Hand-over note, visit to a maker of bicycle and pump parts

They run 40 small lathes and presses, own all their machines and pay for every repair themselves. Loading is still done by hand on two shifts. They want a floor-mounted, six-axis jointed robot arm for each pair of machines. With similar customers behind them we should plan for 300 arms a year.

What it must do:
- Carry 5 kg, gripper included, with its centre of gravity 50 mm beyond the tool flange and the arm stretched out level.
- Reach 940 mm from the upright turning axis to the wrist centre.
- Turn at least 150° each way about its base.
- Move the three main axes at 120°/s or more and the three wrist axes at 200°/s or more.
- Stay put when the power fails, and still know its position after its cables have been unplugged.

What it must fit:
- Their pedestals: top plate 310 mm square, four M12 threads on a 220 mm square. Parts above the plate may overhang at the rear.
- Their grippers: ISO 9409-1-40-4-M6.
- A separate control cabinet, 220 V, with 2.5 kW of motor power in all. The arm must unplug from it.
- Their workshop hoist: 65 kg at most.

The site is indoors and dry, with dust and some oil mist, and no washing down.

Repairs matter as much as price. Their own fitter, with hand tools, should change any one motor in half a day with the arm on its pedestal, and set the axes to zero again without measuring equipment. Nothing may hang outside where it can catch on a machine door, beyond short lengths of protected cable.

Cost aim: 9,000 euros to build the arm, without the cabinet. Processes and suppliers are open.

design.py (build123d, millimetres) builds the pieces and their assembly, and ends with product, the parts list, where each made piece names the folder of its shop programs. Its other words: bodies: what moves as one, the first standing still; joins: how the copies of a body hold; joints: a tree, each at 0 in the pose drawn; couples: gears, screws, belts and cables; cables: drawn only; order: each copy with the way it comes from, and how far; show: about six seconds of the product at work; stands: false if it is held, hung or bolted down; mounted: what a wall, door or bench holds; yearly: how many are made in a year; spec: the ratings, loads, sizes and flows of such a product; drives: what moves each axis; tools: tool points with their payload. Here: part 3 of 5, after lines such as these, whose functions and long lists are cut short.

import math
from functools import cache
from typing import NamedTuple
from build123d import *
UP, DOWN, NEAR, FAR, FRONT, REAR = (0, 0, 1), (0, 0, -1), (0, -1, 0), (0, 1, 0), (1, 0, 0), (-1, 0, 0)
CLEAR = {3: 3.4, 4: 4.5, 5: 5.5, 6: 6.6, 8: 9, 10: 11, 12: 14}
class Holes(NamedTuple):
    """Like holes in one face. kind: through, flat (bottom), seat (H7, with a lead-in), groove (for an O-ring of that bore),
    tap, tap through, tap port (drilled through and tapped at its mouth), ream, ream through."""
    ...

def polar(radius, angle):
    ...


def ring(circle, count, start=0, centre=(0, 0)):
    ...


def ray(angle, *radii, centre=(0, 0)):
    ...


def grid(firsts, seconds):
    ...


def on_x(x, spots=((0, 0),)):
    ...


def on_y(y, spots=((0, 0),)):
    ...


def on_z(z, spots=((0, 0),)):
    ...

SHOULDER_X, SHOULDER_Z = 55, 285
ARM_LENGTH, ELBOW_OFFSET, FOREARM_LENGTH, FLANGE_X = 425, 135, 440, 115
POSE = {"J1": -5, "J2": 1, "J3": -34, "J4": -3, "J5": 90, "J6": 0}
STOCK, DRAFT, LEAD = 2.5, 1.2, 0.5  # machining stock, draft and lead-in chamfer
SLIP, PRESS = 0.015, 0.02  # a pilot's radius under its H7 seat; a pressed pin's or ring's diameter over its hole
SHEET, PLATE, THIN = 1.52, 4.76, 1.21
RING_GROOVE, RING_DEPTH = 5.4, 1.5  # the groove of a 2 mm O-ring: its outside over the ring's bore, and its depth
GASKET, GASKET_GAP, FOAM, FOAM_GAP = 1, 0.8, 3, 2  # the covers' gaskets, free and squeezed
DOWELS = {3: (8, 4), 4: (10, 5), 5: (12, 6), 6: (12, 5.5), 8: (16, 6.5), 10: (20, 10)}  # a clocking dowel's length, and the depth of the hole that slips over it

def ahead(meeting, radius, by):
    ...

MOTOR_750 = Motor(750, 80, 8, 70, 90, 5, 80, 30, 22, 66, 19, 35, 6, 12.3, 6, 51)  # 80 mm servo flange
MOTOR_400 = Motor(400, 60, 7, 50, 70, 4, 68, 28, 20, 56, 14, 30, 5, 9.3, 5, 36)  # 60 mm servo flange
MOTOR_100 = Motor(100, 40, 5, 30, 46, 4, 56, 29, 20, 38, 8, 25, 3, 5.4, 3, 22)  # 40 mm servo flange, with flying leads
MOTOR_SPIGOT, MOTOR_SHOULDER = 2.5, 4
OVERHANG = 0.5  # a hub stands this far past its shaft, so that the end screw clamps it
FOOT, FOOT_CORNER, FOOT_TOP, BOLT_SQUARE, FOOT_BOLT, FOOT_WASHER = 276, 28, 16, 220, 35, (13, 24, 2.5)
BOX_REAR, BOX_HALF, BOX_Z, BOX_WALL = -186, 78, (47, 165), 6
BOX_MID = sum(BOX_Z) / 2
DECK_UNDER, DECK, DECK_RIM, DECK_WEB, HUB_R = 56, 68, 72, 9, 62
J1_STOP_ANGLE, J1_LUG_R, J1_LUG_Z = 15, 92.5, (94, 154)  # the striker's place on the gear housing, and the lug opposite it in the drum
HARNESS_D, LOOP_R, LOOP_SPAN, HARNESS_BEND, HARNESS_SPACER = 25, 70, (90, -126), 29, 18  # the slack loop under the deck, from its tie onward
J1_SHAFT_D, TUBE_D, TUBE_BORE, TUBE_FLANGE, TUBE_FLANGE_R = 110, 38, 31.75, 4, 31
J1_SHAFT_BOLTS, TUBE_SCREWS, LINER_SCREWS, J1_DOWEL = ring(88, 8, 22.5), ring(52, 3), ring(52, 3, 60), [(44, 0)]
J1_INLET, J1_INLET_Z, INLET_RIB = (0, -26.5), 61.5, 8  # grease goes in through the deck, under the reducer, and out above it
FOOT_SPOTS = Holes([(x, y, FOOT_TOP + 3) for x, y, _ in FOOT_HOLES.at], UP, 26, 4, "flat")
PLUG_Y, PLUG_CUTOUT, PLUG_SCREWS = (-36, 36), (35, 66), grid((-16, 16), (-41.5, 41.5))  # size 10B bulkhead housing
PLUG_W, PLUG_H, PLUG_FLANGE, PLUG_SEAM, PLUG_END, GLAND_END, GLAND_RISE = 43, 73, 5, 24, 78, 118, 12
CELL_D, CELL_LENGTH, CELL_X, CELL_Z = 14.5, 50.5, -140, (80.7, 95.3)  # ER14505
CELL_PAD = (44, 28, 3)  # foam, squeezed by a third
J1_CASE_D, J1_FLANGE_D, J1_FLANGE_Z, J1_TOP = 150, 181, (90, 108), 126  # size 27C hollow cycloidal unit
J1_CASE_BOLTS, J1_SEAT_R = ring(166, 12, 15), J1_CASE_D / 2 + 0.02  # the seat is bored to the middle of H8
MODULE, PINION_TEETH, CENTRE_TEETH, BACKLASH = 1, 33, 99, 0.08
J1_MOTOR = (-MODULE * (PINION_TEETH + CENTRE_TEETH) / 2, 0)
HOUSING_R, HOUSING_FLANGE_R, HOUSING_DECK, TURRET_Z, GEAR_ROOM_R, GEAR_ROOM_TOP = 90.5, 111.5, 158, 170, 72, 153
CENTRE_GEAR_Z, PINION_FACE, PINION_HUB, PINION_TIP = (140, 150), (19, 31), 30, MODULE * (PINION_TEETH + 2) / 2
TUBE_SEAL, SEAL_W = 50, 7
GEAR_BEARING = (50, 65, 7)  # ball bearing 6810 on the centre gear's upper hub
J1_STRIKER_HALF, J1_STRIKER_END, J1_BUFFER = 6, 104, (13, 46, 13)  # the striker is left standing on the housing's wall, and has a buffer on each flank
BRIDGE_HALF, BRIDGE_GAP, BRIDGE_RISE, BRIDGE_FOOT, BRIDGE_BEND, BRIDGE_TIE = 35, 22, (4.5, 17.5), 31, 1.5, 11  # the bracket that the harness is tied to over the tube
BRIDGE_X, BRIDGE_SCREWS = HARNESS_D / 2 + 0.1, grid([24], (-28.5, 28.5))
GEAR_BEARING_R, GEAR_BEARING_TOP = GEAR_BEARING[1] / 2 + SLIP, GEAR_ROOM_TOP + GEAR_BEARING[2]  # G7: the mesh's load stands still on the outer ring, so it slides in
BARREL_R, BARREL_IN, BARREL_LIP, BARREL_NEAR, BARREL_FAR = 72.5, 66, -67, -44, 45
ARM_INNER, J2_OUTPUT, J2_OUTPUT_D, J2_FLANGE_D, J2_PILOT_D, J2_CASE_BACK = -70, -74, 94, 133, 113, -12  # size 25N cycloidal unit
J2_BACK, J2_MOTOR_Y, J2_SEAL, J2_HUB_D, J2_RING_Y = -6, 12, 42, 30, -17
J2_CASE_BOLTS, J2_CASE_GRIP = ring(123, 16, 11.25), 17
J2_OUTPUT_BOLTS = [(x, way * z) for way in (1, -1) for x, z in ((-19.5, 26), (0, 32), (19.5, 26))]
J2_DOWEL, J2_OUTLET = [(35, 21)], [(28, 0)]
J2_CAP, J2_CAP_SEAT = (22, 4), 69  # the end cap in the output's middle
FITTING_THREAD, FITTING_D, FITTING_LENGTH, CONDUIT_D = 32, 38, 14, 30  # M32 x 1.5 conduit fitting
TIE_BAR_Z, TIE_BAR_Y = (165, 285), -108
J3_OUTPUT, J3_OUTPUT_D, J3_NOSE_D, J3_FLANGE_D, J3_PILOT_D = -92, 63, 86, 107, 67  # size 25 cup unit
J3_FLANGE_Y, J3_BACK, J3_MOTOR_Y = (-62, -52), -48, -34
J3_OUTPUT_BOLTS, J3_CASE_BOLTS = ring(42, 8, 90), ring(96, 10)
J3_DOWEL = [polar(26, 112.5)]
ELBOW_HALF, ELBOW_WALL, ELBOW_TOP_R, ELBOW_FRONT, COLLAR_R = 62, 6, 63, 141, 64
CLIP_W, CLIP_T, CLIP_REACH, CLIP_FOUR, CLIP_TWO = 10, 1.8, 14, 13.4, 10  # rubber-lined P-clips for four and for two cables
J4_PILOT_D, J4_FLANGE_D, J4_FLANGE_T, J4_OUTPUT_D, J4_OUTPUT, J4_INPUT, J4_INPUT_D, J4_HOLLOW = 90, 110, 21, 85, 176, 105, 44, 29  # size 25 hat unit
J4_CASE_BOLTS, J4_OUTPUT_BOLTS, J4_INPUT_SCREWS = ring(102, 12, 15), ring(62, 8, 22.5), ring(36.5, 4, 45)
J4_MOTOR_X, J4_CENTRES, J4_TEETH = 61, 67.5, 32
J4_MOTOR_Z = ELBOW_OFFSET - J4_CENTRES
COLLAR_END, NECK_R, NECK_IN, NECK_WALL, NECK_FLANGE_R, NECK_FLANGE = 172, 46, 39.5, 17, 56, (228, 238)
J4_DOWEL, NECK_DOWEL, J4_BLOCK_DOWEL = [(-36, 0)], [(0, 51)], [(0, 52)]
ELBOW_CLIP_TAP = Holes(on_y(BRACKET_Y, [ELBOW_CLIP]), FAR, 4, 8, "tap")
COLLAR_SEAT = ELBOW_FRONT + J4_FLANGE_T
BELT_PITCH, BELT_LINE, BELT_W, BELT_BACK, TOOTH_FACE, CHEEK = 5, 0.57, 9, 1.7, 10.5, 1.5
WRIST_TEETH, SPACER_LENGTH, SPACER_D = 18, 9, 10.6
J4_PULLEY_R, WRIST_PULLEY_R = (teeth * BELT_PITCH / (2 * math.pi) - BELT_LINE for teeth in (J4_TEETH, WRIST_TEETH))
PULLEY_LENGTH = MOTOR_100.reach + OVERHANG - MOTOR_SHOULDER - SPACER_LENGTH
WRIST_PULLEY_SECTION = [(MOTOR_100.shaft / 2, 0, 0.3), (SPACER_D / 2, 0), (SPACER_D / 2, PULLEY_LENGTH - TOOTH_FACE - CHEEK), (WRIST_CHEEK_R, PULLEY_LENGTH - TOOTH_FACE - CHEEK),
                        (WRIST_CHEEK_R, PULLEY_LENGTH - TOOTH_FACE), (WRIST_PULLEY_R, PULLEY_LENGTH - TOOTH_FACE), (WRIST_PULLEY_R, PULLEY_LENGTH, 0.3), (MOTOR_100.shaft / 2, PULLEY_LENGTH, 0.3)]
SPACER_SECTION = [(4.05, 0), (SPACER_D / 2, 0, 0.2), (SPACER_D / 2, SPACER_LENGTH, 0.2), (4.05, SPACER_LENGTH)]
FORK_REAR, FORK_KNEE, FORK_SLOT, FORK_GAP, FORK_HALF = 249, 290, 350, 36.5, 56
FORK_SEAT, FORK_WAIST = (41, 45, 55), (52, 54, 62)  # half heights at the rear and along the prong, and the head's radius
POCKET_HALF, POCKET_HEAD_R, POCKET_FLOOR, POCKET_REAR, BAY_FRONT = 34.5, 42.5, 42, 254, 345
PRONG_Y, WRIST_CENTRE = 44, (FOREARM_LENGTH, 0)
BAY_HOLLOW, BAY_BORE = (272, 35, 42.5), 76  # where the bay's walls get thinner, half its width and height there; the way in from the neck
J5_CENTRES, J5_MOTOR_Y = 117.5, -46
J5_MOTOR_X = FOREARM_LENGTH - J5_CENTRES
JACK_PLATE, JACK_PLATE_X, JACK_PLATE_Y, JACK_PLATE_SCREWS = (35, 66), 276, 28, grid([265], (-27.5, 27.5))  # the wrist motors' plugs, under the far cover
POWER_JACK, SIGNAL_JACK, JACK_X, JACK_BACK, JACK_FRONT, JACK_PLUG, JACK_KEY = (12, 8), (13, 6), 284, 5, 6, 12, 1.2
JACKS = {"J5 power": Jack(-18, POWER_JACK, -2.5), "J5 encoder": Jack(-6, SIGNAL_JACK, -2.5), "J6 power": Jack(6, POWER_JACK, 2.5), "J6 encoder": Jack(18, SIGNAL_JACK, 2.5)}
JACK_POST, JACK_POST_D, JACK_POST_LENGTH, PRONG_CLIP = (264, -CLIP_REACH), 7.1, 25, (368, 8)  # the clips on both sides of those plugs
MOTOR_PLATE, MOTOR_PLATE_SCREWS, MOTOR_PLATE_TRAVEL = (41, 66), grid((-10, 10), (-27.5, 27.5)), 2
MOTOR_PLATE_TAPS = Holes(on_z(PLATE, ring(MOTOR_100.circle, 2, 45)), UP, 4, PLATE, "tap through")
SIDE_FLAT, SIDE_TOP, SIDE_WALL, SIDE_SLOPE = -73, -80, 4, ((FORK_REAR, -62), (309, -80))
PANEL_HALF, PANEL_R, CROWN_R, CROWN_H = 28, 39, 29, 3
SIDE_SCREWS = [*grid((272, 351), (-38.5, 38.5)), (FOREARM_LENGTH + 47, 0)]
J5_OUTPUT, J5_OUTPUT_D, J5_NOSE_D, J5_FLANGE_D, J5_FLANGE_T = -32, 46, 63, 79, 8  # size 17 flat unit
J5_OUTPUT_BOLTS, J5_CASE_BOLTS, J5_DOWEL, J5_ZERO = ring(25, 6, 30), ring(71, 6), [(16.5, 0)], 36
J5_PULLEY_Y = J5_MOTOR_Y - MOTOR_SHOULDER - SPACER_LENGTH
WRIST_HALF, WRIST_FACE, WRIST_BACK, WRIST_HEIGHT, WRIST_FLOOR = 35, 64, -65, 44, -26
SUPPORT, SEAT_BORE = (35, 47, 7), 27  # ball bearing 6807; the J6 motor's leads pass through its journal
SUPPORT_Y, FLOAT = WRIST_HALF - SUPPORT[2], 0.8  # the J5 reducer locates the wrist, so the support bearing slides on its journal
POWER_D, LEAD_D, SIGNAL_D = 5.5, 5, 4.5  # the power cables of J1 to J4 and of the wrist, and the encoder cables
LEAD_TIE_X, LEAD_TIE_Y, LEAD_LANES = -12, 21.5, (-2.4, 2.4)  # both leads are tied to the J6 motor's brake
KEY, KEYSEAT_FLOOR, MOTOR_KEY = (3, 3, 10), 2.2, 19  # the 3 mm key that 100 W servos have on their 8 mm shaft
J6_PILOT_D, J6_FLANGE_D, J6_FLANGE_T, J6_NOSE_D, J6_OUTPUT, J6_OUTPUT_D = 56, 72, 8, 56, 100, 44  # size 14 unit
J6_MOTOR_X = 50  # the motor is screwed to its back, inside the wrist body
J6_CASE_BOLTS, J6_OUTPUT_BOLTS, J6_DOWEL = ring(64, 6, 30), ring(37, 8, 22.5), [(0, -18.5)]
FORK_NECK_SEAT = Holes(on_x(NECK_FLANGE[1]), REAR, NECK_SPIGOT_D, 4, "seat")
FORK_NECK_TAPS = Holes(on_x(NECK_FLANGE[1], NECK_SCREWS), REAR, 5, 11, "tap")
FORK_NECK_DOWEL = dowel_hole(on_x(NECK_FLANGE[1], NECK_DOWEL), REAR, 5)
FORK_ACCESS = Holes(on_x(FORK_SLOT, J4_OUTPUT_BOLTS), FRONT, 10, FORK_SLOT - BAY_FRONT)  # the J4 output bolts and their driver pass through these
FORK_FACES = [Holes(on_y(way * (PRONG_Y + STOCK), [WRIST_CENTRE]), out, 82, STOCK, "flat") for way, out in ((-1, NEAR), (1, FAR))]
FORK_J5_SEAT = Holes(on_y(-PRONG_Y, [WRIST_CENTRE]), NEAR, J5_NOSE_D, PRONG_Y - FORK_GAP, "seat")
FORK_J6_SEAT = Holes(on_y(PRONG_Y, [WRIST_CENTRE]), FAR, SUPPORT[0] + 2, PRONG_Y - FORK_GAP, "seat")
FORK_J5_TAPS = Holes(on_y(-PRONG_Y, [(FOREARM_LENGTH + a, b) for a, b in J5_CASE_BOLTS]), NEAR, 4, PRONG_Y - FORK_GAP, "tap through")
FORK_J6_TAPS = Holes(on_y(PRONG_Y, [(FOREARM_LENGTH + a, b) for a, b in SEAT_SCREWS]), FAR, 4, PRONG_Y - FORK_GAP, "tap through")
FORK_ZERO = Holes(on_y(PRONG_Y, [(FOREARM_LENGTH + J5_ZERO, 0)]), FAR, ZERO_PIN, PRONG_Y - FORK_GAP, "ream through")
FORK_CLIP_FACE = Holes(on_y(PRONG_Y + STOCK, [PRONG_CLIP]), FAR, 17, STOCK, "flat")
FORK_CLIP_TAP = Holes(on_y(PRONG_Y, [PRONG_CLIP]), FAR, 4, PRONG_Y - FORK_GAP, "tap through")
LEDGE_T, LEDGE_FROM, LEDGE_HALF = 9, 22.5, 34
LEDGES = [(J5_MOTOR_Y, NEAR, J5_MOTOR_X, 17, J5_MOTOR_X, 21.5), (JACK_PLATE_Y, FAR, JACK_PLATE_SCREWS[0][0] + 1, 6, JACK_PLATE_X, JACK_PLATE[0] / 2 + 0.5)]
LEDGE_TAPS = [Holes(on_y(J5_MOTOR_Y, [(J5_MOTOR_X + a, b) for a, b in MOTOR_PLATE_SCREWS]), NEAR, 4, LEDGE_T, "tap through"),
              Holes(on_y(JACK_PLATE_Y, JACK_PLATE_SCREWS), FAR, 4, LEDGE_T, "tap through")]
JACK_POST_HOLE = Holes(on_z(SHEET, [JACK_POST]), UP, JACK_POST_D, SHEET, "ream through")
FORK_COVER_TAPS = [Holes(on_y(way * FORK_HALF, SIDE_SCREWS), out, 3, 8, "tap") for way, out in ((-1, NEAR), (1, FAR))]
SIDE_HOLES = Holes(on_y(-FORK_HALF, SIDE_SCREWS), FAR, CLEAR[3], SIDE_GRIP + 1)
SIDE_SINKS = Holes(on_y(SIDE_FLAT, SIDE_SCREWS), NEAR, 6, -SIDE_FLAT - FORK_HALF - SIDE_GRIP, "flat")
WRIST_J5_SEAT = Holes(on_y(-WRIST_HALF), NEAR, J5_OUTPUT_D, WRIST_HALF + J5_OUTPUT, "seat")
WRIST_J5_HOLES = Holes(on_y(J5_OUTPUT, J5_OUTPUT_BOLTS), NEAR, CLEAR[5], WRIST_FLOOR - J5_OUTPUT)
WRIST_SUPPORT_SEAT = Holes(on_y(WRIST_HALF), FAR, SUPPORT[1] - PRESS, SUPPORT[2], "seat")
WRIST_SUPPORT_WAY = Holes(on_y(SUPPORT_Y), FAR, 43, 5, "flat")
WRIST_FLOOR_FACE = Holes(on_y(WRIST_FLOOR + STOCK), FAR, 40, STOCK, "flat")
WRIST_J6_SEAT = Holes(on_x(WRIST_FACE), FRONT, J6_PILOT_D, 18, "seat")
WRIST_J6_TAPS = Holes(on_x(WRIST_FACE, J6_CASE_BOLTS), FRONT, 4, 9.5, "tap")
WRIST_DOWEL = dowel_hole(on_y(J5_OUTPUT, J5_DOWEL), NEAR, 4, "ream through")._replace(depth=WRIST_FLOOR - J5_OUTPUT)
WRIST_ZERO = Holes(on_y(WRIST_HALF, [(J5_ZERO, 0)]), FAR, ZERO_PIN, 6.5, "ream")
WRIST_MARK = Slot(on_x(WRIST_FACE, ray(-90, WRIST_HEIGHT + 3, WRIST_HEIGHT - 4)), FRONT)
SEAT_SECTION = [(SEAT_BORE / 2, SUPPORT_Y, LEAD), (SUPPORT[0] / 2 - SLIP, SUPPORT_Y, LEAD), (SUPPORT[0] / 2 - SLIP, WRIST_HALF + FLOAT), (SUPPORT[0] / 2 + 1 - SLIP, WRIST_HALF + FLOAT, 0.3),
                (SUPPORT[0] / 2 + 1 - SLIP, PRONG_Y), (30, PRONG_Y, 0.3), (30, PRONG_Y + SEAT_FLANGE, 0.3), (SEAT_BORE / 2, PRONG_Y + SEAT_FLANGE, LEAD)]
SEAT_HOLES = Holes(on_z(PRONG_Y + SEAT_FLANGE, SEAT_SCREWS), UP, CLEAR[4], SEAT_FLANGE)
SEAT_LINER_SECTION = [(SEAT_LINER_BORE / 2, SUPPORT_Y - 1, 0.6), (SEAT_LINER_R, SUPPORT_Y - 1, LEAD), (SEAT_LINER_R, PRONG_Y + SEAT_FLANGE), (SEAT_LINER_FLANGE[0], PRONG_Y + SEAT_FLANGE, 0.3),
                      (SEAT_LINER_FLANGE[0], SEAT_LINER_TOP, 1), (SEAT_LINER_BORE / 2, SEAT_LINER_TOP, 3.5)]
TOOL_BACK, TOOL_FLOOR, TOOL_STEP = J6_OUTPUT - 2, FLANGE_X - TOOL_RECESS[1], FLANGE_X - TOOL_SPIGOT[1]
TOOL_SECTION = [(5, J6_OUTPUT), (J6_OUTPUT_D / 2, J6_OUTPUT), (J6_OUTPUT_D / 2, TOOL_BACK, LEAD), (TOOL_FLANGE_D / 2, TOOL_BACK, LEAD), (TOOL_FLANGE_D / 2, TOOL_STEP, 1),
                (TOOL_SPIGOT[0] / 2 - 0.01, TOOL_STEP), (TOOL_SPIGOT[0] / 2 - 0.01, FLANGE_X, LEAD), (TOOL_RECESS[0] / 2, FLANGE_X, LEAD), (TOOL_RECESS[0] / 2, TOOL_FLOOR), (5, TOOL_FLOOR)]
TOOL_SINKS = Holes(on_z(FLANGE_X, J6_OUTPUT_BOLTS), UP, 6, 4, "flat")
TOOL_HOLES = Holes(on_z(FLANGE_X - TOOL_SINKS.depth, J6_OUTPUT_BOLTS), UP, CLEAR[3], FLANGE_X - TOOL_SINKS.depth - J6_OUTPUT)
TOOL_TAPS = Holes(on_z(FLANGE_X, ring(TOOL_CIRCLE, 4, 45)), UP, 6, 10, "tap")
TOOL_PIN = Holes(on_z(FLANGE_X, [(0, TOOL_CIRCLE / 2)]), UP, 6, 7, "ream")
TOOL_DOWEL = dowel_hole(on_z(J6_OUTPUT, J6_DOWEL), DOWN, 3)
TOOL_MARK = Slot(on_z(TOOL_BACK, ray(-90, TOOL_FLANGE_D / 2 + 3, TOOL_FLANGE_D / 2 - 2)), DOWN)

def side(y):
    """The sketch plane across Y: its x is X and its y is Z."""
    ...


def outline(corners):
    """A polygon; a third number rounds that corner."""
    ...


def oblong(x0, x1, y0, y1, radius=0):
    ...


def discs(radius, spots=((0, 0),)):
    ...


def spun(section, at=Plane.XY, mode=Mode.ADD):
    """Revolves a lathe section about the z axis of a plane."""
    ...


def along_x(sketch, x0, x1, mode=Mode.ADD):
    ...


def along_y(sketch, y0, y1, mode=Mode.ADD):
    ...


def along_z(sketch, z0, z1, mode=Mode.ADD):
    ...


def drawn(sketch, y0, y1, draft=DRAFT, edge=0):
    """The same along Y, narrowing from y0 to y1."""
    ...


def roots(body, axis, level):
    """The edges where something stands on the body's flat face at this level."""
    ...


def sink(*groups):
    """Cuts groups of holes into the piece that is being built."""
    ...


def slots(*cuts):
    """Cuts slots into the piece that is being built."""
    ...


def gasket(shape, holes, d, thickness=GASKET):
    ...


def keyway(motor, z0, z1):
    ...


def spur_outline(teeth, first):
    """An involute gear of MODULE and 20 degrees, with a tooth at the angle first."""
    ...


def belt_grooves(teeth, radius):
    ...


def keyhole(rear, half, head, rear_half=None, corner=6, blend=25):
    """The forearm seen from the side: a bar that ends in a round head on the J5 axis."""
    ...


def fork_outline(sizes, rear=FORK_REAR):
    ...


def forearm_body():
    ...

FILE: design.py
@cache
def forearm_room():
    """The motor bay, the belt pocket in the near prong and the cable pocket in the far one."""
    with BuildPart() as room:
        along_y(oblong(POCKET_REAR, BAY_FRONT, -POCKET_HALF, POCKET_HALF, 6), -POCKET_FLOOR - 1, POCKET_FLOOR + 1)
        for way in (-1, 1):
            along_y(keyhole(POCKET_REAR, POCKET_HALF, POCKET_HEAD_R), way * POCKET_FLOOR, way * (FORK_HALF + 20))
            along_y(discs(39.5, [WRIST_CENTRE]), way * FORK_GAP, way * (PRONG_Y + STOCK), Mode.SUBTRACT)
        along_y(discs(7, [PRONG_CLIP]), FORK_GAP, PRONG_Y + STOCK, Mode.SUBTRACT)
        start, half_y, half_z = BAY_HOLLOW
        along_x(oblong(-half_y, half_y, -half_z, half_z, 7), start, BAY_FRONT)
        for y, out, x, half, *_ in LEDGES:
            for way in (-1, 1):
                along_y(oblong(x - half, x + half, way * LEDGE_FROM, way * (POCKET_HALF + 5), 3), y - out[1] * LEDGE_T, y + out[1] * STOCK, Mode.SUBTRACT)
        along_x(discs(BAY_BORE / 2), NECK_FLANGE[1] - 20, POCKET_REAR + 2)
        along_y(discs(J5_NOSE_D / 2 - STOCK, [WRIST_CENTRE]), -FORK_HALF, 0)
        along_y(discs(SUPPORT[0] / 2 - STOCK, [WRIST_CENTRE]), 0, FORK_HALF)
    return room.part


def make_forearm():
    with BuildPart() as part:
        add(forearm_body())
        add(forearm_room(), mode=Mode.SUBTRACT)
        split(bisect_by=side(FORK_HALF))
        split(bisect_by=side(-FORK_HALF), keep=Keep.BOTTOM)
        split(bisect_by=Plane.YZ.offset(NECK_FLANGE[1]))
        for y, out, *_, x, half in LEDGES:
            along_y(oblong(x - half, x + half, -LEDGE_HALF, LEDGE_HALF, 4), y, y + out[1] * 5, Mode.SUBTRACT)
        sink(FORK_NECK_SEAT, FORK_NECK_TAPS, FORK_NECK_DOWEL, FORK_ACCESS, *FORK_FACES, FORK_J5_SEAT, FORK_J6_SEAT, FORK_J5_TAPS, FORK_J6_TAPS)
        sink(FORK_ZERO, FORK_CLIP_FACE, FORK_CLIP_TAP, *LEDGE_TAPS, *FORK_COVER_TAPS)
    return part.part


def side_slope(under):
    """The plane of the slope at a side cover's rear, or one that lies under it."""
    (x0, y0), (x1, y1) = SIDE_SLOPE
    return Plane((x0, y0, 0), z_dir=(y0 - y1, x1 - x0, 0)).offset(under)


def crown(y):
    """The low dome over the wrist's axis."""
    with BuildPart() as dome:
        with BuildSketch(Plane.XY.shift_origin((FOREARM_LENGTH, y, 0))):
            with BuildLine():
                TangentArc((0, -CROWN_H), (CROWN_R, 0), tangent=(1, 0))
                Polyline((CROWN_R, 0), (CROWN_R, 1), (0, 1), (0, -CROWN_H))
            make_face()
        revolve(axis=Axis((FOREARM_LENGTH, 0, 0), FAR))
    return dome.part


@cache
def side_cover_body():
    with BuildPart() as body:
        add(drawn(fork_outline(FORK_SEAT), -FORK_HALF + STOCK, SIDE_FLAT, 4, 2.5))
        add(drawn(keyhole(FORK_REAR + 16, PANEL_HALF, PANEL_R, corner=8, blend=15), SIDE_FLAT + 1, SIDE_TOP, 30, 4))
        fillet(roots(body, Axis.Y, SIDE_FLAT), 4)
        split(bisect_by=side_slope(0))
        add(crown(SIDE_TOP))
    return body.part


@cache
def side_cover_room():
    with BuildPart() as room:
        add(drawn(keyhole(POCKET_REAR, POCKET_HALF - 1, POCKET_HEAD_R - 0.5), -FORK_HALF + 4, SIDE_FLAT + SIDE_WALL, 3, 2))
        add(drawn(keyhole(FORK_REAR + 16, PANEL_HALF - 4, PANEL_R - 4, corner=8, blend=15), SIDE_FLAT + SIDE_WALL + 1, SIDE_TOP + SIDE_WALL, 25))
        split(bisect_by=side_slope(SIDE_WALL - 0.5))
    return room.part


def make_side_cover():
    with BuildPart() as part:
        add(side_cover_body())
        add(side_cover_room(), mode=Mode.SUBTRACT)
        split(bisect_by=side(-FORK_HALF))
        sink(SIDE_SINKS, SIDE_HOLES)
    return part.part


def make_side_gasket():
    return gasket(fork_outline(FORK_SEAT) - keyhole(POCKET_REAR, POCKET_HALF, POCKET_HEAD_R), SIDE_SCREWS, CLEAR[3])


def make_plug_plate():
    with BuildPart() as part:
        with BuildSketch():
            with Locations((JACK_PLATE_X, 0)):
                RectangleRounded(*JACK_PLATE, 4)
            for jack in JACKS.values():
                with Locations((JACK_X, jack.z)):
                    RectangleRounded(jack.size[0] + 0.2, jack.size[1] + 0.2, 0.3, mode=Mode.SUBTRACT)
            with Locations(*JACK_PLATE_SCREWS):
                Circle(CLEAR[4] / 2, mode=Mode.SUBTRACT)
        extrude(amount=SHEET)
        sink(JACK_POST_HOLE)
    return part.part


def make_motor_plate():
    with BuildPart() as part:
        with BuildSketch():
            RectangleRounded(*MOTOR_PLATE, 4)
            Circle(MOTOR_100.pilot / 2 + 0.15, mode=Mode.SUBTRACT)
            with Locations(*MOTOR_PLATE_SCREWS):
                SlotCenterToCenter(MOTOR_PLATE_TRAVEL, CLEAR[4], mode=Mode.SUBTRACT)
        extrude(amount=PLATE)
        sink(MOTOR_PLATE_TAPS)
    return part.part


def make_wrist_pulley():
    with BuildPart() as part:
        spun(WRIST_PULLEY_SECTION)
        along_z(belt_grooves(WRIST_TEETH, WRIST_PULLEY_R), PULLEY_LENGTH - TOOTH_FACE, PULLEY_LENGTH, Mode.SUBTRACT)
        keyway(MOTOR_100, 0, PULLEY_LENGTH)
    return part.part


def make_spacer():
    with BuildPart() as part:
        spun(SPACER_SECTION)
    return part.part


# ================================================================ wrist
@cache
def wrist_body():
    profile = outline([(WRIST_BACK, -WRIST_HEIGHT, 9), (WRIST_FACE + STOCK + 1, -WRIST_HEIGHT), (WRIST_FACE + STOCK + 1, WRIST_HEIGHT), (WRIST_BACK, WRIST_HEIGHT, 9)])
    with BuildPart() as body:
        add([drawn(profile, 0, way * (WRIST_HALF + STOCK), edge=6) for way in (-1, 1)])
    return body.part


@cache
def wrist_room():
    with BuildPart() as room:
        along_y(oblong(WRIST_BACK + 6, WRIST_FACE - 17, 6 - WRIST_HEIGHT, WRIST_HEIGHT - 6, 6), WRIST_FLOOR - 1, SUPPORT_Y - 3)
        fillet(room.faces().filter_by(Axis.Y).edges(), 3)
        along_y(discs(19), -WRIST_HALF, WRIST_FLOOR + STOCK, Mode.SUBTRACT)
        along_y(discs(19.5), 0, WRIST_HALF + 20)
        along_x(discs(J6_PILOT_D / 2 - STOCK), 30, WRIST_FACE + 20)
    return room.part


def make_wrist_body():
    with BuildPart() as part:
        add(wrist_body())
        add(wrist_room(), mode=Mode.SUBTRACT)
        split(bisect_by=Plane.YZ.offset(WRIST_FACE), keep=Keep.BOTTOM)
        split(bisect_by=side(WRIST_HALF))
        split(bisect_by=side(-WRIST_HALF), keep=Keep.BOTTOM)
        sink(WRIST_J5_SEAT, WRIST_J5_HOLES, WRIST_DOWEL, WRIST_SUPPORT_SEAT, WRIST_SUPPORT_WAY, WRIST_FLOOR_FACE, WRIST_ZERO, WRIST_J6_SEAT, WRIST_J6_TAPS)
        slots(WRIST_MARK)
    return part.part


def make_bearing_seat():
    with BuildPart() as part:
        spun(SEAT_SECTION)
        sink(SEAT_HOLES)
    return part.part


def make_seat_liner():
    with BuildPart() as part:
        spun(SEAT_LINER_SECTION)
    return part.part


def make_tool_flange():
    with BuildPart() as part:
        spun(TOOL_SECTION)
        sink(TOOL_SINKS, TOOL_HOLES, TOOL_TAPS, TOOL_PIN, TOOL_DOWEL)
        slots(TOOL_MARK)
    return part.part


# ================================================================ bought parts
# Motors and reducers have the outer sizes of their class; windings, teeth, discs and rollers are left out
SOCKET_HEADS = {3: (5.5, 2.5), 4: (7, 3), 5: (8.5, 4), 6: (10, 5), 8: (13, 6), 10: (16, 8), 12: (18, 10)}  # across, key
BUTTON_HEADS = {3: (5.7, 2), 4: (7.6, 2.5), 5: (9.5, 3), 6: (10.5, 4), 8: (14, 5)}
SOCKET, BUTTON = "ISO4762", "ISO7380"
CELL_SEAT = SHEET + CELL_D / 2 - 0.01
STAR_WASHER, TERMINAL_T, TERMINAL_END, TERMINAL_R = (4.3, 8, 0.5), 0.8, 15, 2.2


@cache
def make_screw(standard, d, length):
    across, key = (SOCKET_HEADS if standard == SOCKET else BUTTON_HEADS)[d]
    high = d if standard == SOCKET else 0.55 * d
    head = [(across / 2, high, 0.1 * d)] if standard == SOCKET else [(across / 2, 0.15 * high), (0.45 * across, 0.4 * high), (0.33 * across, 0.8 * high), (0.62 * key, high)]
    with BuildPart() as part:
        spun([(0, -length), (d / 2, -length, 0.12 * d), (d / 2, 0), (across / 2, 0), *head, (0, high)])
        with BuildSketch(Plane.XY.offset(high)):
            RegularPolygon(key / 2, 6, major_radius=False)
        extrude(amount=-0.55 * high, mode=Mode.SUBTRACT)
    return part.part


@cache
def make_grease_plug(d):
    with BuildPart() as part:
        spun([(0, -d), (d / 2, -d, 0.1 * d), (d / 2, 0), (0, 0)])
        with BuildSketch():
            RegularPolygon(d / 4, 6, major_radius=False)
        extrude(amount=-0.38 * d, mode=Mode.SUBTRACT)
    return part.part


def make_earth_nut():
    with BuildPart() as part:
        with BuildSketch():
            RegularPolygon(3.5, 6, major_radius=False)
            Circle(2, mode=Mode.SUBTRACT)
        extrude(amount=3.2)
    return part.part


def make_ring_terminal():
    with BuildPart() as part:
        along_z(discs(4) + oblong(0, 9, -2, 2) - discs(2.15), 0, TERMINAL_T)
        along_x(discs(TERMINAL_R, [(0, TERMINAL_R)]), 7, TERMINAL_END)
    return part.part


def tie_drop(d):
    return d / 2 + 0.1


@cache
def make_cable_tie(d):
    """It goes round the harness, which lies under z = 0, and through both slots of a tie bar."""
    def loop(out):
        r = d / 2 + out
        return outline([(-r, SHEET + out, out), (-r, -tie_drop(d) - r, r - 0.1), (r, -tie_drop(d) - r, r - 0.1), (r, SHEET + out, out)])

    with BuildPart() as part:
        along_y(loop(1) - loop(0), -2.4, 2.4)
        along_y(oblong(-3, 3, SHEET, SHEET + 5, 0.5), -3.8, 3.8)
    return part.part


def make_lead_tie():
    """It goes round the J6 motor's brake and both leads, in the wrist's frame."""
    def loop(out):
        with BuildSketch() as sketch:
            add(discs(MOTOR_100.can / 2 + out) + discs(LEAD_D / 2 + out, grid([LEAD_TIE_Y], LEAD_LANES)))
            make_hull()
        return sketch.sketch

    with BuildPart() as part:
        along_x(loop(1) - loop(0.01), LEAD_TIE_X - 1.8, LEAD_TIE_X + 1.8)
        along_x(oblong(-3, 3, -MOTOR_100.can / 2 - 4.5, -MOTOR_100.can / 2 - 0.1, 0.5), LEAD_TIE_X - 3, LEAD_TIE_X + 3)
    return part.part


def clip_eye(d):
    """Where the cables pass a P-clip, seen from its screw."""
    return CLIP_REACH, 0, CLIP_T + d / 2


@cache
def make_clip(d):
    eye = [clip_eye(d)[::2]]
    with BuildPart() as part:
        along_y(discs(d / 2 + CLIP_T, eye) + oblong(-5, CLIP_REACH, 0, CLIP_T) - discs(d / 2 - 0.05, eye), -CLIP_W / 2, CLIP_W / 2)
        along_z(discs(CLEAR[4] / 2), 0, CLIP_T, Mode.SUBTRACT)
    return part.part


@cache
def make_buffer(size):
    with BuildPart() as part:
        Box(*size, align=(Align.CENTER, Align.CENTER, Align.MIN))
    return part.part


@cache
def make_blanking_plug(d):
    """Its thin skirt springs against the hole."""
    skirt = d / 2 + 0.1
    with BuildPart() as part:
        spun([(0, 0), (skirt - 1, 0), (skirt - 1, -4.5), (skirt, -4.5, LEAD), (skirt, 0), (d / 2 + 1, 0), (d / 2 + 1, 1, 0.3), (0, 1)])
    return part.part


def keyed_section(jack, play=0):
    """The socket of a jack, with its key; or, less the play, the nose of its plug."""
    half_x, half_y = (size / 2 - 1 - play for size in jack.size)
    half_key = JACK_KEY / 2 + play
    return oblong(-half_x, half_x, -half_y, half_y) - oblong(jack.key - half_key, jack.key + half_key, half_y - JACK_KEY, half_y + 1)


def make_jack(jack):
    """It snaps into the plug plate, which lies over z = 0."""
    half_x, half_y = (size / 2 for size in jack.size)
    with BuildPart() as part:
        along_z(oblong(-half_x, half_x, -half_y, half_y, 0.5), -JACK_FRONT, SHEET + JACK_BACK)
        along_z(oblong(-half_x - 1, half_x + 1, -half_y - 1, half_y + 1, 0.5), -1, 0)
        for way in (-1, 1):
            along_y(outline([(way * half_x, SHEET + 0.05), (way * (half_x + 0.5), SHEET + 0.05), (way * half_x, SHEET + 3)]), -2, 2)
        along_z(keyed_section(jack), -JACK_FRONT, 0, Mode.SUBTRACT)
    return part.part


def make_motor_plug(jack):
    half_x, half_y = (size / 2 for size in jack.size)
    with BuildPart() as part:
        along_z(oblong(-half_x, half_x, -half_y, half_y, 0.5), -JACK_FRONT - JACK_PLUG, -JACK_FRONT)
        along_z(keyed_section(jack, 0.1), -JACK_FRONT, -0.5)
        along_z(oblong(-half_x - 2, -half_x, -2, 2), 3 - JACK_FRONT - JACK_PLUG, -2)
    return part.part


def make_cell_pad():
    with BuildPart() as part:
        Box(*CELL_PAD, align=(Align.CENTER, Align.CENTER, Align.MAX))
    return part.part


@cache
def make_ring(bore, outside, width, chamfer_in=0, chamfer_out=0):
    """Washers, bearing rings, spacers and standoffs."""
    inner, outer = ((c,) if c else () for c in (chamfer_in, chamfer_out))
    with BuildPart() as part:
        spun([(bore / 2, 0, *inner), (outside / 2, 0, *outer), (outside / 2, width, *outer), (bore / 2, width, *inner)])
    return part.part


@cache
def make_pin(d, length, end=0.1):
    with BuildPart() as part:
        spun([(0, 0), (d / 2, 0, end * d), (d / 2, length, end * d), (0, length)])
    return part.part


def make_dowel(d):
    return make_pin(d, DOWELS[d][0])


def dowel_seat(at, out, d):
    """The hole of a reducer's output that its clocking dowel is pressed into."""
    return Holes(at, out, d - PRESS, DOWELS[d][0] - DOWELS[d][1] + 0.5, "flat")


def make_o_ring(bore):
    with BuildPart() as part:
        Torus(bore / 2 + 1, 1)
    return part.part


def make_lip_seal(bore, outside):
    r, rim = bore / 2, outside / 2
    with BuildPart() as part:
        spun([(r + 1, SEAL_W), (r, 2), (r + 1, 1), (r + 2.2, 1), (r + 2.2, SEAL_W - 1.5), (rim - 1.5, SEAL_W - 1.5), (rim - 1.5, 0), (rim, 0, LEAD), (rim, SEAL_W, 0.3)])
    return part.part


def make_key():
    with BuildPart() as part:
        with BuildSketch(Plane.YZ.offset(KEYSEAT_FLOOR)):
            SlotOverall(KEY[2], KEY[0], rotation=90)
        extrude(amount=KEY[1])
    return part.part


def make_belt(radius, centres):  # only the back is drawn, without its teeth
    with BuildPart() as part:
        with BuildSketch(Plane.XY.offset((TOOTH_FACE - BELT_W) / 2)), Locations((centres / 2, 0)):
            SlotCenterToCenter(centres, 2 * (radius + BELT_BACK))
            SlotCenterToCenter(centres, 2 * radius + 0.02, mode=Mode.SUBTRACT)
        extrude(amount=BELT_W)
    return part.part

def motor_holes(motor):
    return Holes(on_z(0, ring(motor.circle, 2 if motor is MOTOR_100 else 4, 45)), UP, CLEAR[motor.screw], motor.flange)


def shaft_tap(motor, z=None):
    return Holes(on_z(motor.reach if z is None else z), UP, motor.end, 2.7 * motor.end, "tap")


def outlets(motor):
    """Where the power and the encoder cable come in: x and z of each plug, or of each flying lead's grommet, on the motor's -y side."""
    return (-7, -motor.body - motor.brake / 2), (7, -motor.body - motor.brake - motor.encoder / 2 + 2)


@cache
def make_stator(motor):
    half = motor.frame / 2
    with BuildPart() as part:
        along_z(oblong(-half, half, -half, half, 1), -motor.body, 0)
        along_z(discs(1.33 * half), -motor.body, 0, Mode.INTERSECT)
        for angle in range(45, 360, 90):
            along_z(Rot(0, 0, angle) * oblong(motor.circle / 2 - motor.screw, motor.frame, -1.4 * motor.screw, 1.4 * motor.screw, motor.screw), -motor.body, -motor.flange, Mode.SUBTRACT)
        spun([(0, 0), (motor.pilot / 2 - SLIP, 0), (motor.pilot / 2 - SLIP, MOTOR_SPIGOT, LEAD), (0, MOTOR_SPIGOT)])
        along_z(discs(0.66 * motor.shaft + 0.03), -motor.body, MOTOR_SPIGOT, Mode.SUBTRACT)
        along_z(discs(half / 2 + 0.4), 9.95 - motor.body, -9.95, Mode.SUBTRACT)
        sink(motor_holes(motor))
    return part.part


def keyed_shaft(motor, tip):
    """A motor's or reducer's shaft end: its key, and the thread for the end screw."""
    with BuildSketch(Plane.YZ) as key, Locations((0, tip - 1 - 0.2 * motor.reach)):
        SlotOverall(0.4 * motor.reach, motor.key - 0.02, rotation=90)
    extrude(key.sketch, motor.keyway - 0.2, dir=FRONT)
    sink(shaft_tap(motor, tip))


@cache
def make_rotor(motor):
    journal, drum, tail = 0.66 * motor.shaft, motor.frame / 4, -motor.body - motor.brake - 6
    with BuildPart() as part:
        spun([(0, tail), (3, tail), (3, -motor.body - 1), (journal, -motor.body - 1), (journal, 10 - motor.body), (drum, 10 - motor.body), (drum, -10), (journal, -10),
              (journal, MOTOR_SHOULDER), (motor.shaft / 2 - 0.005, MOTOR_SHOULDER), (motor.shaft / 2 - 0.005, motor.reach, LEAD), (0, motor.reach)])
        if motor is MOTOR_100:
            add(Pos(0, 0, MOTOR_KEY) * make_key(), mode=Mode.SUBTRACT)
            sink(shaft_tap(motor))
        else:
            keyed_shaft(motor, motor.reach)
    return part.part


@cache
def make_brake(motor):
    (x, z), r, back = outlets(motor)[0], motor.can / 2, -motor.body - motor.brake
    with BuildPart() as part:
        spun([(3.2, back), (r, back, 1), (r, -motor.body), (r - 3, -motor.body), (r - 3, -motor.body - 2), (3.2, -motor.body - 2)])
        along_z(oblong(x - 5, x + 5, -motor.outlet, 8 - r, 1), z - 6, z + 6)
    return part.part


@cache
def make_encoder(motor):
    (x, z), r, front = outlets(motor)[1], 0.45 * motor.can, -motor.body - motor.brake
    with BuildPart() as part:
        spun([(0, front - motor.encoder), (r, front - motor.encoder, 0.15 * r), (r, front), (3.2, front), (3.2, front - 7), (0, front - 7)])
        along_z(oblong(x - 4.5, x + 4.5, -motor.outlet, 8 - r, 1), z - 4.5, z + 4.5)
    return part.part


J1_SHAFT_TAPS = Holes(on_z(DECK, J1_SHAFT_BOLTS), DOWN, 8, 16, "tap")


def make_j1_case():
    r, (low, high) = J1_CASE_D / 2 - SLIP, J1_FLANGE_Z
    with BuildPart() as part:
        spun([(J1_SHAFT_D / 2 + 0.03, DECK_RIM + 2), (r, DECK_RIM + 2, 1), (r, low), (J1_FLANGE_D / 2, low, 1), (J1_FLANGE_D / 2, high, 1), (r, high), (r, J1_TOP, 1),
              (J1_SHAFT_D / 2 + 0.03, J1_TOP), (J1_SHAFT_D / 2 + 0.03, high + 4), (65, high + 4), (65, low - 4), (J1_SHAFT_D / 2 + 0.03, low - 4)])
        sink(Holes(on_z(low, J1_CASE_BOLTS), DOWN, CLEAR[8], high - low))
    return part.part


def make_j1_shaft():
    r, (low, high) = J1_SHAFT_D / 2 - SLIP, J1_FLANGE_Z
    with BuildPart() as part:
        spun([(21.5, DECK), (r, DECK, LEAD), (r, low - 3.96), (64.96, low - 3.96), (64.96, high + 3.96), (r, high + 3.96), (r, J1_TOP), (28.04, J1_TOP),
              (28.04, high + 10.04), (32.04, high + 10.04), (32.04, high), (21.5, high)])
        sink(J1_SHAFT_TAPS, dowel_seat(on_z(DECK, J1_DOWEL), DOWN, 8))
        sink(Holes(on_z(DECK, [J1_INLET]), DOWN, 5, low + 12 - DECK), Holes(on_y(-65, [(0, low + 9)]), NEAR, 4, 65 + J1_INLET[1]))  # the grease's way to the discs
    return part.part


def make_centre_gear():
    with BuildPart() as part:
        along_z(spur_outline(CENTRE_TEETH, 0), *CENTRE_GEAR_Z)
        along_z(discs(28), J1_FLANGE_Z[1] + 0.04, CENTRE_GEAR_Z[0])
        along_z(discs(32), J1_FLANGE_Z[1] + 0.04, J1_FLANGE_Z[1] + 10)
        spun([(0, CENTRE_GEAR_Z[1]), (27.5, CENTRE_GEAR_Z[1]), (27.5, GEAR_ROOM_TOP), ((GEAR_BEARING[0] + PRESS) / 2, GEAR_ROOM_TOP), ((GEAR_BEARING[0] + PRESS) / 2, GEAR_BEARING_TOP, LEAD), (0, GEAR_BEARING_TOP)])
        along_z(discs(20), DECK, TURRET_Z, Mode.SUBTRACT)
    return part.part


J2_OUTPUT_TAPS = Holes(on_z(-J2_OUTPUT, J2_OUTPUT_BOLTS), UP, 10, 18, "tap")
J2_INPUT_NOSE = 56


def make_j2_case():
    bore, pilot, back, seat, groove = J2_OUTPUT_D / 2 + 0.03, J2_PILOT_D / 2 - SLIP, -J2_CASE_BACK, -BARREL_NEAR, -J2_RING_Y
    face, nose, root, half = seat + J2_CASE_GRIP, -ARM_INNER - 2, J2_PILOT_D / 2 - RING_DEPTH, RING_GROOVE / 4
    with BuildPart() as part:
        spun([(bore, back), (pilot, back, 1), (pilot, groove - half), (root, groove - half), (root, groove + half), (pilot, groove + half), (pilot, seat), (J2_FLANGE_D / 2, seat, LEAD),
              (J2_FLANGE_D / 2, face, 1), (pilot, face), (pilot, nose, 1), (bore, nose), (bore, 56), (52, 56), (52, 24), (bore, 24)])
        sink(Holes(on_z(face, J2_CASE_BOLTS), UP, CLEAR[5], J2_CASE_GRIP))
    return part.part


def make_j2_output():
    r, back = J2_OUTPUT_D / 2 - SLIP, -J2_CASE_BACK
    with BuildPart() as part:
        spun([(J2_HUB_D / 2 + 0.04, back), (r, back), (r, 24.04), (51.96, 24.04), (51.96, 55.96), (r, 55.96), (r, -J2_OUTPUT, LEAD),
              (J2_CAP[0] / 2, -J2_OUTPUT, LEAD), (J2_CAP[0] / 2, J2_CAP_SEAT), (10.04, J2_CAP_SEAT), (10.04, 27.04), (J2_HUB_D / 2 + 0.04, 27.04)])
        sink(J2_OUTPUT_TAPS, dowel_seat(on_z(-J2_OUTPUT, J2_DOWEL), UP, 8))
        sink(Holes(on_z(-J2_OUTPUT, J2_OUTLET), UP, 5, 36), Holes(on_x(52, [(0, 40)]), FRONT, 4, 52 - J2_OUTLET[0][0]))  # the grease's way out from the discs
    return part.part


def make_j2_input():
    start, floor = MOTOR_SHOULDER - J2_MOTOR_Y, MOTOR_750.reach + OVERHANG - J2_MOTOR_Y
    with BuildPart() as part:
        spun([(MOTOR_750.shaft / 2, start, LEAD), (J2_HUB_D / 2, start, LEAD), (J2_HUB_D / 2, 27), (10, 27), (10, J2_INPUT_NOSE, LEAD), (CLEAR[6] / 2, J2_INPUT_NOSE), (CLEAR[6] / 2, floor), (MOTOR_750.shaft / 2, floor)])
        keyway(MOTOR_750, start, floor)
    return part.part


J3_OUTPUT_TAPS = Holes(on_z(-J3_OUTPUT, J3_OUTPUT_BOLTS), UP, 8, 12.5, "tap")


def make_j3_case():
    bore, pilot, (face, seat), nose = J3_OUTPUT_D / 2 + 0.03, J3_PILOT_D / 2 - SLIP, (-y for y in J3_FLANGE_Y), -J3_OUTPUT - 4.5
    with BuildPart() as part:
        spun([(13.03, 40), (22, 40, LEAD), (22, -J3_BACK), (pilot, -J3_BACK, LEAD), (pilot, seat), (J3_FLANGE_D / 2, seat, LEAD), (J3_FLANGE_D / 2, face, LEAD), (J3_NOSE_D / 2, face),
              (J3_NOSE_D / 2, nose, 1), (bore, nose), (bore, 84), (37, 84), (37, 74), (bore, 74), (bore, 0.96 - J3_BACK), (13.03, 0.96 - J3_BACK)])
        sink(Holes(on_z(face, J3_CASE_BOLTS), UP, CLEAR[5], face - seat))
    return part.part


def make_j3_flexspline():
    r = J3_OUTPUT_D / 2 - SLIP
    with BuildPart() as part:
        spun([(r - 1, 1 - J3_BACK), (r, 1 - J3_BACK), (r, 74.04), (36.96, 74.04), (36.96, 83.96), (r, 83.96), (r, -J3_OUTPUT, LEAD), (0, -J3_OUTPUT), (0, 73), (r - 1, 73)])
        sink(J3_OUTPUT_TAPS, dowel_seat(on_z(-J3_OUTPUT, J3_DOWEL), UP, 6))
    return part.part


def make_j3_generator():
    r, start, floor = J3_OUTPUT_D / 2 - SLIP - 1.04, MOTOR_SHOULDER - J3_MOTOR_Y, MOTOR_400.reach + OVERHANG - J3_MOTOR_Y
    with BuildPart() as part:
        spun([(MOTOR_400.shaft / 2, start, LEAD), (13, start, LEAD), (13, 50), (r, 50, LEAD), (r, 59, LEAD), (13, 59), (13, floor + 3), (6, floor + 3), (6, 72.96), (0, 72.96), (0, floor), (MOTOR_400.shaft / 2, floor)])
        keyway(MOTOR_400, start, floor)
    return part.part


J4_OUTPUT_TAPS = Holes(on_z(J4_OUTPUT, J4_OUTPUT_BOLTS), UP, 5, 9.5, "tap")
J4_INPUT_TAPS = Holes(on_z(J4_INPUT, J4_INPUT_SCREWS), DOWN, 3, 7.5, "tap")


def make_j4_case():
    bore, pilot, shaft, back = J4_OUTPUT_D / 2 + 0.03, J4_PILOT_D / 2 - SLIP, J4_INPUT_D / 2 + 0.03, ELBOW_FRONT - 12
    with BuildPart() as part:
        spun([(shaft, back), (pilot, back, 1), (pilot, ELBOW_FRONT), (J4_FLANGE_D / 2 - SLIP, ELBOW_FRONT, LEAD), (J4_FLANGE_D / 2 - SLIP, COLLAR_SEAT, LEAD), (bore, COLLAR_SEAT),
              (bore, 158), (46, 158), (46, 148), (31.5, 148), (31.5, 138), (shaft, 138)])
        sink(Holes(on_z(COLLAR_SEAT, J4_CASE_BOLTS), UP, CLEAR[4], J4_FLANGE_T))
    return part.part


def make_j4_output():
    r = J4_OUTPUT_D / 2 - SLIP
    with BuildPart() as part:
        spun([(29, 148.04), (45.96, 148.04), (45.96, 157.96), (r, 157.96), (r, J4_OUTPUT, LEAD), (J4_HOLLOW / 2, J4_OUTPUT), (J4_HOLLOW / 2, 171), (J4_INPUT_D / 2 + 0.03, 171),
              (J4_INPUT_D / 2 + 0.03, 162), (29, 162)])
        sink(J4_OUTPUT_TAPS, dowel_seat(on_z(J4_OUTPUT, J4_DOWEL), UP, 5))
    return part.part


def make_j4_generator():
    r = J4_INPUT_D / 2 - SLIP
    with BuildPart() as part:
        spun([(J4_HOLLOW / 2, J4_INPUT), (r, J4_INPUT, LEAD), (r, 152), (28.96, 152), (28.96, 161.96), (r, 161.96), (r, 170), (J4_HOLLOW / 2, 170)])
        sink(J4_INPUT_TAPS)
    return part.part


J5_OUTPUT_TAPS = Holes(on_z(-J5_OUTPUT, J5_OUTPUT_BOLTS), DOWN, 5, 7.5, "tap")
J5_INPUT_TIP = PULLEY_LENGTH - OVERHANG - J5_PULLEY_Y


def make_j5_case():
    bore, pilot, face, cover = J5_OUTPUT_D / 2 + 0.03, J5_NOSE_D / 2 - SLIP, PRONG_Y + J5_FLANGE_T, -J5_PULLEY_Y - 0.5
    with BuildPart() as part:
        spun([(bore, FORK_GAP), (pilot, FORK_GAP, LEAD), (pilot, PRONG_Y), (J5_FLANGE_D / 2, PRONG_Y, LEAD), (J5_FLANGE_D / 2, face, LEAD), (29, face), (29, cover, 1),
              (SPACER_D / 2 + 0.03, cover), (SPACER_D / 2 + 0.03, 53), (bore, 53), (bore, 44), (27, 44), (27, 39), (bore, 39)])
        sink(Holes(on_z(face, J5_CASE_BOLTS), UP, CLEAR[4], J5_FLANGE_T))
    return part.part


def make_j5_flexspline():
    r = J5_OUTPUT_D / 2 - SLIP
    with BuildPart() as part:
        spun([(0, -J5_OUTPUT), (r, -J5_OUTPUT, LEAD), (r, 39.04), (26.96, 39.04), (26.96, 43.96), (r, 43.96), (r, 52), (r - 1, 52), (r - 1, 44.5), (0, 44.5)])
        sink(J5_OUTPUT_TAPS, dowel_seat(on_z(-J5_OUTPUT, J5_DOWEL), DOWN, 4))
    return part.part


def make_j5_generator():
    r, shaft = J5_OUTPUT_D / 2 - SLIP - 1.04, MOTOR_100.shaft / 2 - 0.005
    with BuildPart() as part:
        spun([(0, 46), (r, 46), (r, 52.96), (SPACER_D / 2, 52.96), (SPACER_D / 2, -J5_PULLEY_Y), (shaft, -J5_PULLEY_Y), (shaft, J5_INPUT_TIP, LEAD), (0, J5_INPUT_TIP)])
        keyed_shaft(MOTOR_100, J5_INPUT_TIP)
    return part.part


J6_OUTPUT_TAPS = Holes(on_z(J6_OUTPUT, J6_OUTPUT_BOLTS), UP, 3, 6.5, "tap")
J6_MOTOR_TAPS = Holes(on_z(J6_MOTOR_X, ring(MOTOR_100.circle, 2, 45)), DOWN, 4, 8.5, "tap")


def make_j6_case():
    bore, pilot, face, nose, seat = J6_OUTPUT_D / 2 + 0.03, J6_PILOT_D / 2 - SLIP, WRIST_FACE + J6_FLANGE_T, TOOL_BACK - 0.5, J6_MOTOR_X + MOTOR_SPIGOT + 0.5
    with BuildPart() as part:
        spun([(MOTOR_100.pilot / 2, J6_MOTOR_X, LEAD), (pilot, J6_MOTOR_X, LEAD), (pilot, WRIST_FACE), (J6_FLANGE_D / 2, WRIST_FACE, LEAD), (J6_FLANGE_D / 2, face, LEAD), (J6_NOSE_D / 2, face),
              (J6_NOSE_D / 2, nose, LEAD), (bore, nose), (bore, 95), (25, 95), (25, 86), (18.5, 86), (18.5, 62), (8.03, 62), (8.03, seat), (MOTOR_100.pilot / 2, seat)])
        sink(Holes(on_z(face, J6_CASE_BOLTS), UP, CLEAR[4], J6_FLANGE_T), J6_MOTOR_TAPS)
    return part.part


def make_j6_flexspline():
    r = J6_OUTPUT_D / 2 - SLIP
    with BuildPart() as part:
        spun([(17.6, 64), (18.46, 64), (18.46, 86.04), (24.96, 86.04), (24.96, 94.96), (r, 94.96), (r, J6_OUTPUT, LEAD), (0, J6_OUTPUT), (0, 85), (17.6, 85)])
        sink(J6_OUTPUT_TAPS, dowel_seat(on_z(J6_OUTPUT, J6_DOWEL), UP, 3))
    return part.part


def make_j6_generator():
    start, floor = J6_MOTOR_X + MOTOR_SHOULDER, J6_MOTOR_X + MOTOR_100.reach + OVERHANG
    with BuildPart() as part:
        spun([(MOTOR_100.shaft / 2, start, LEAD), (8, start, LEAD), (8, 62.04), (17.56, 62.04), (17.56, 71, LEAD), (8, 71), (8, floor + 3), (4, floor + 3), (4, 84.96), (0, 84.96), (0, floor), (MOTOR_100.shaft / 2, floor)])
        keyway(MOTOR_100, start, floor)
    return part.part


@cache
def make_bulkhead():
    with BuildPart() as part:
        along_z(oblong(-PLUG_W / 2, PLUG_W / 2, -PLUG_H / 2 - 10, PLUG_H / 2 + 10, 4), 0, PLUG_FLANGE)
        along_z(oblong(-PLUG_W / 2 + 1, PLUG_W / 2 - 1, -PLUG_H / 2, PLUG_H / 2, 4), 0, PLUG_SEAM)
        along_z(oblong(-16, 16, -30, 30, 2), -12, 0)
        sink(Holes(on_z(PLUG_FLANGE, PLUG_SCREWS), UP, CLEAR[4], PLUG_FLANGE))
    return part.part


@cache
def make_hood():
    half = PLUG_H / 2
    with BuildPart() as part:
        along_x(outline([(-half, PLUG_SEAM), (half, PLUG_SEAM), (half, PLUG_END - 16, 8), (half - 5, PLUG_END, 3), (3 - half, PLUG_END, 4)]), -PLUG_W / 2, PLUG_W / 2)
        fillet([e for e in part.faces().filter_by(Axis.X).edges() if e.center().Z > PLUG_SEAM + 0.1], 2.5)
        with BuildSketch(Plane.YZ), Locations(*[(way * 14, PLUG_SEAM + 8) for way in (-1, 1)]):
            Circle(2)
        extrude(amount=PLUG_W / 2 + 4, both=True)
    return part.part


@cache
def make_latch():
    """The stirrup that draws the hood onto the bulkhead housing."""
    cheek = [(10, PLUG_SEAM + 12, 2), (10, PLUG_SEAM + 4, 2), (19, 10, 3), (PLUG_H / 2 + 3, 12), (PLUG_H / 2 + 8, PLUG_SEAM + 10, 2)]
    with BuildPart() as part:
        along_x(outline(cheek), -PLUG_W / 2 - 3, PLUG_W / 2 + 3)
        along_z(oblong(-PLUG_W / 2, PLUG_W / 2, 0, PLUG_H / 2), 0, PLUG_END, Mode.SUBTRACT)
        along_x(discs(2, [(14, PLUG_SEAM + 8)]), -PLUG_W, PLUG_W, Mode.SUBTRACT)
        along_z(discs(4, PLUG_SCREWS), 0, PLUG_END, Mode.SUBTRACT)
    return part.part


@cache
def make_gland():
    with BuildPart() as part:
        spun([(0, PLUG_END), (16, PLUG_END), (16, GLAND_END - 6), (14, GLAND_END), (0, GLAND_END)])
        for z, length in ((PLUG_END, 7), (PLUG_END + 14, 16)):
            with BuildSketch(Plane.XY.offset(z)):
                RegularPolygon(17, 6, major_radius=False)
            extrude(amount=length)
    return part.part


@cache
def make_conduit_fitting():
    with BuildPart() as part:
        spun([(12.5, -10), (FITTING_THREAD / 2, -10, 1), (FITTING_THREAD / 2, 0), (FITTING_D / 2, 0), (FITTING_D / 2, FITTING_LENGTH, 2), (CONDUIT_D / 2 + 1.2, FITTING_LENGTH),
              (CONDUIT_D / 2 + 0.1, 4), (12.5, 4)])
    return part.part


# ================================================================ where everything stands
# The foot stands on a bench, which is left out: z = 0 is where its bolts end in that bench
BASE = Pos(0, 0, FOOT_BOLT - FOOT_WASHER[2] - FOOT_SPOTS.at[0][2] + FOOT_SPOTS.depth)
TURRET = BASE * Rot(0, 0, POSE["J1"])
J2 = TURRET * Pos(SHOULDER_X, 0, SHOULDER_Z)
ARM = J2 * Rot(0, POSE["J2"], 0)
J3 = ARM * Pos(0, 0, ARM_LENGTH)
ELBOW = J3 * Rot(0, POSE["J3"], 0)
J4 = ELBOW * Pos(0, 0, ELBOW_OFFSET)
FOREARM = J4 * Rot(POSE["J4"], 0, 0)
J5 = FOREARM * Pos(FOREARM_LENGTH, 0, 0)
WRIST = J5 * Rot(0, POSE["J5"], 0)
TOWARD_NEAR, TOWARD_FRONT = Plane.XZ.location, Plane.YZ.location


def stand(frame, point, z, x=None):
    return frame * Plane(point, x_dir=x, z_dir=z).location


def heads(frame, holes, lift=0, flip=False):
    """Places for screws in these holes, their heads lift above the face."""
    return [stand(frame, Vector(p) + Vector(holes.out) * lift, Vector(holes.out) * (-1 if flip else 1)) for p in holes.at]


def in_dowel_hole(frame, holes):
    """The place of a dowel that ends 0.5 short of this hole's depth."""
    return heads(frame, holes, 0.5 - DOWELS[round(holes.d)][1])[0]


def on_lug(frame, stop, radius, face, y, lean=0):
    """The place of a buffer on a lug's face, which leans by its draft."""
    (x, z), (angle, way) = ahead(stop, radius, face - (y - ARM_INNER) * math.tan(math.radians(lean))), stop
    back, outward = (Vector(on_y(0, ray(turn, 1))[0]) for turn in (angle - 90 * way, angle))
    return stand(frame, (x, y, z), back - Vector(FAR) * math.tan(math.radians(lean)), outward)


M1 = stand(TURRET, (*J1_MOTOR, TURRET_Z), DOWN, FRONT)
M2 = stand(J2, (0, J2_MOTOR_Y, 0), NEAR, FRONT)
M3 = stand(ELBOW, (0, J3_MOTOR_Y, 0), NEAR, REAR)
M4 = stand(ELBOW, (J4_MOTOR_X, 0, J4_MOTOR_Z), FRONT, NEAR)
M5 = stand(FOREARM, (J5_MOTOR_X, J5_MOTOR_Y, 0), NEAR, FRONT)
M6 = stand(WRIST, (J6_MOTOR_X, 0, 0), FRONT, NEAR)
MOTORS = {"J1": (MOTOR_750, M1), "J2": (MOTOR_750, M2), "J3": (MOTOR_400, M3), "J4": (MOTOR_400, M4), "J5": (MOTOR_100, M5), "J6": (MOTOR_100, M6)}
J5_INPUT = J5 * TOWARD_NEAR
FAR_JOURNAL = stand(J5, (0, 0, 0), FAR, FRONT)
ON_MOTOR = Pos(0, 0, MOTOR_SHOULDER + SPACER_LENGTH)
PULLEYS = [M5 * ON_MOTOR, J5_INPUT * Pos(0, 0, -J5_PULLEY_Y)]
PLUG_PLATE = FOREARM * side(JACK_PLATE_Y + SHEET).location
JACK_SEATS = {name: PLUG_PLATE * Pos(JACK_X, jack.z, 0) for name, jack in JACKS.items()}
ELBOW_CLIP_SEAT, PRONG_CLIP_SEAT = (stand(frame, holes.at[0], FAR, UP) for frame, holes in ((ELBOW, ELBOW_CLIP_TAP), (FOREARM, FORK_CLIP_TAP)))
BAY_CLIP_SEAT = stand(PLUG_PLATE, (*JACK_POST, JACK_POST_LENGTH), UP, FAR)
REAR_FACE = stand(BASE, (BOX_REAR - GASKET_GAP, 0, BOX_MID), REAR, NEAR)
PLUGS = [REAR_FACE * Pos(y, 0, PLATE) for y in PLUG_Y]
PANEL = BASE * side(BOX_HALF + FOAM_GAP + SHEET).location
HARNESS_BAR_Z = DECK_UNDER - HARNESS_SPACER - SHEET
TIE_BARS = [*[stand(ARM, (0, TIE_BAR_Y, z), FAR, FRONT) for z in TIE_BAR_Z], stand(BASE, (*polar(LOOP_R, LOOP_SPAN[0]), HARNESS_BAR_Z), UP, (*polar(1, LOOP_SPAN[0]), 0))]
BRIDGE_SEAT = stand(TURRET, (BRIDGE_X, 0, TURRET_Z + BRIDGE_TIE), FRONT, FAR)
J1_STOP = TURRET * Rot(0, 0, J1_STOP_ANGLE)
J1_BUFFERS = [stand(J1_STOP, (J1_STRIKER_END - J1_BUFFER[0] / 2, out[1] * J1_STRIKER_HALF, J1_FLANGE_Z[1] + J1_BUFFER[1] / 2), out, FRONT) for out in (NEAR, FAR)]
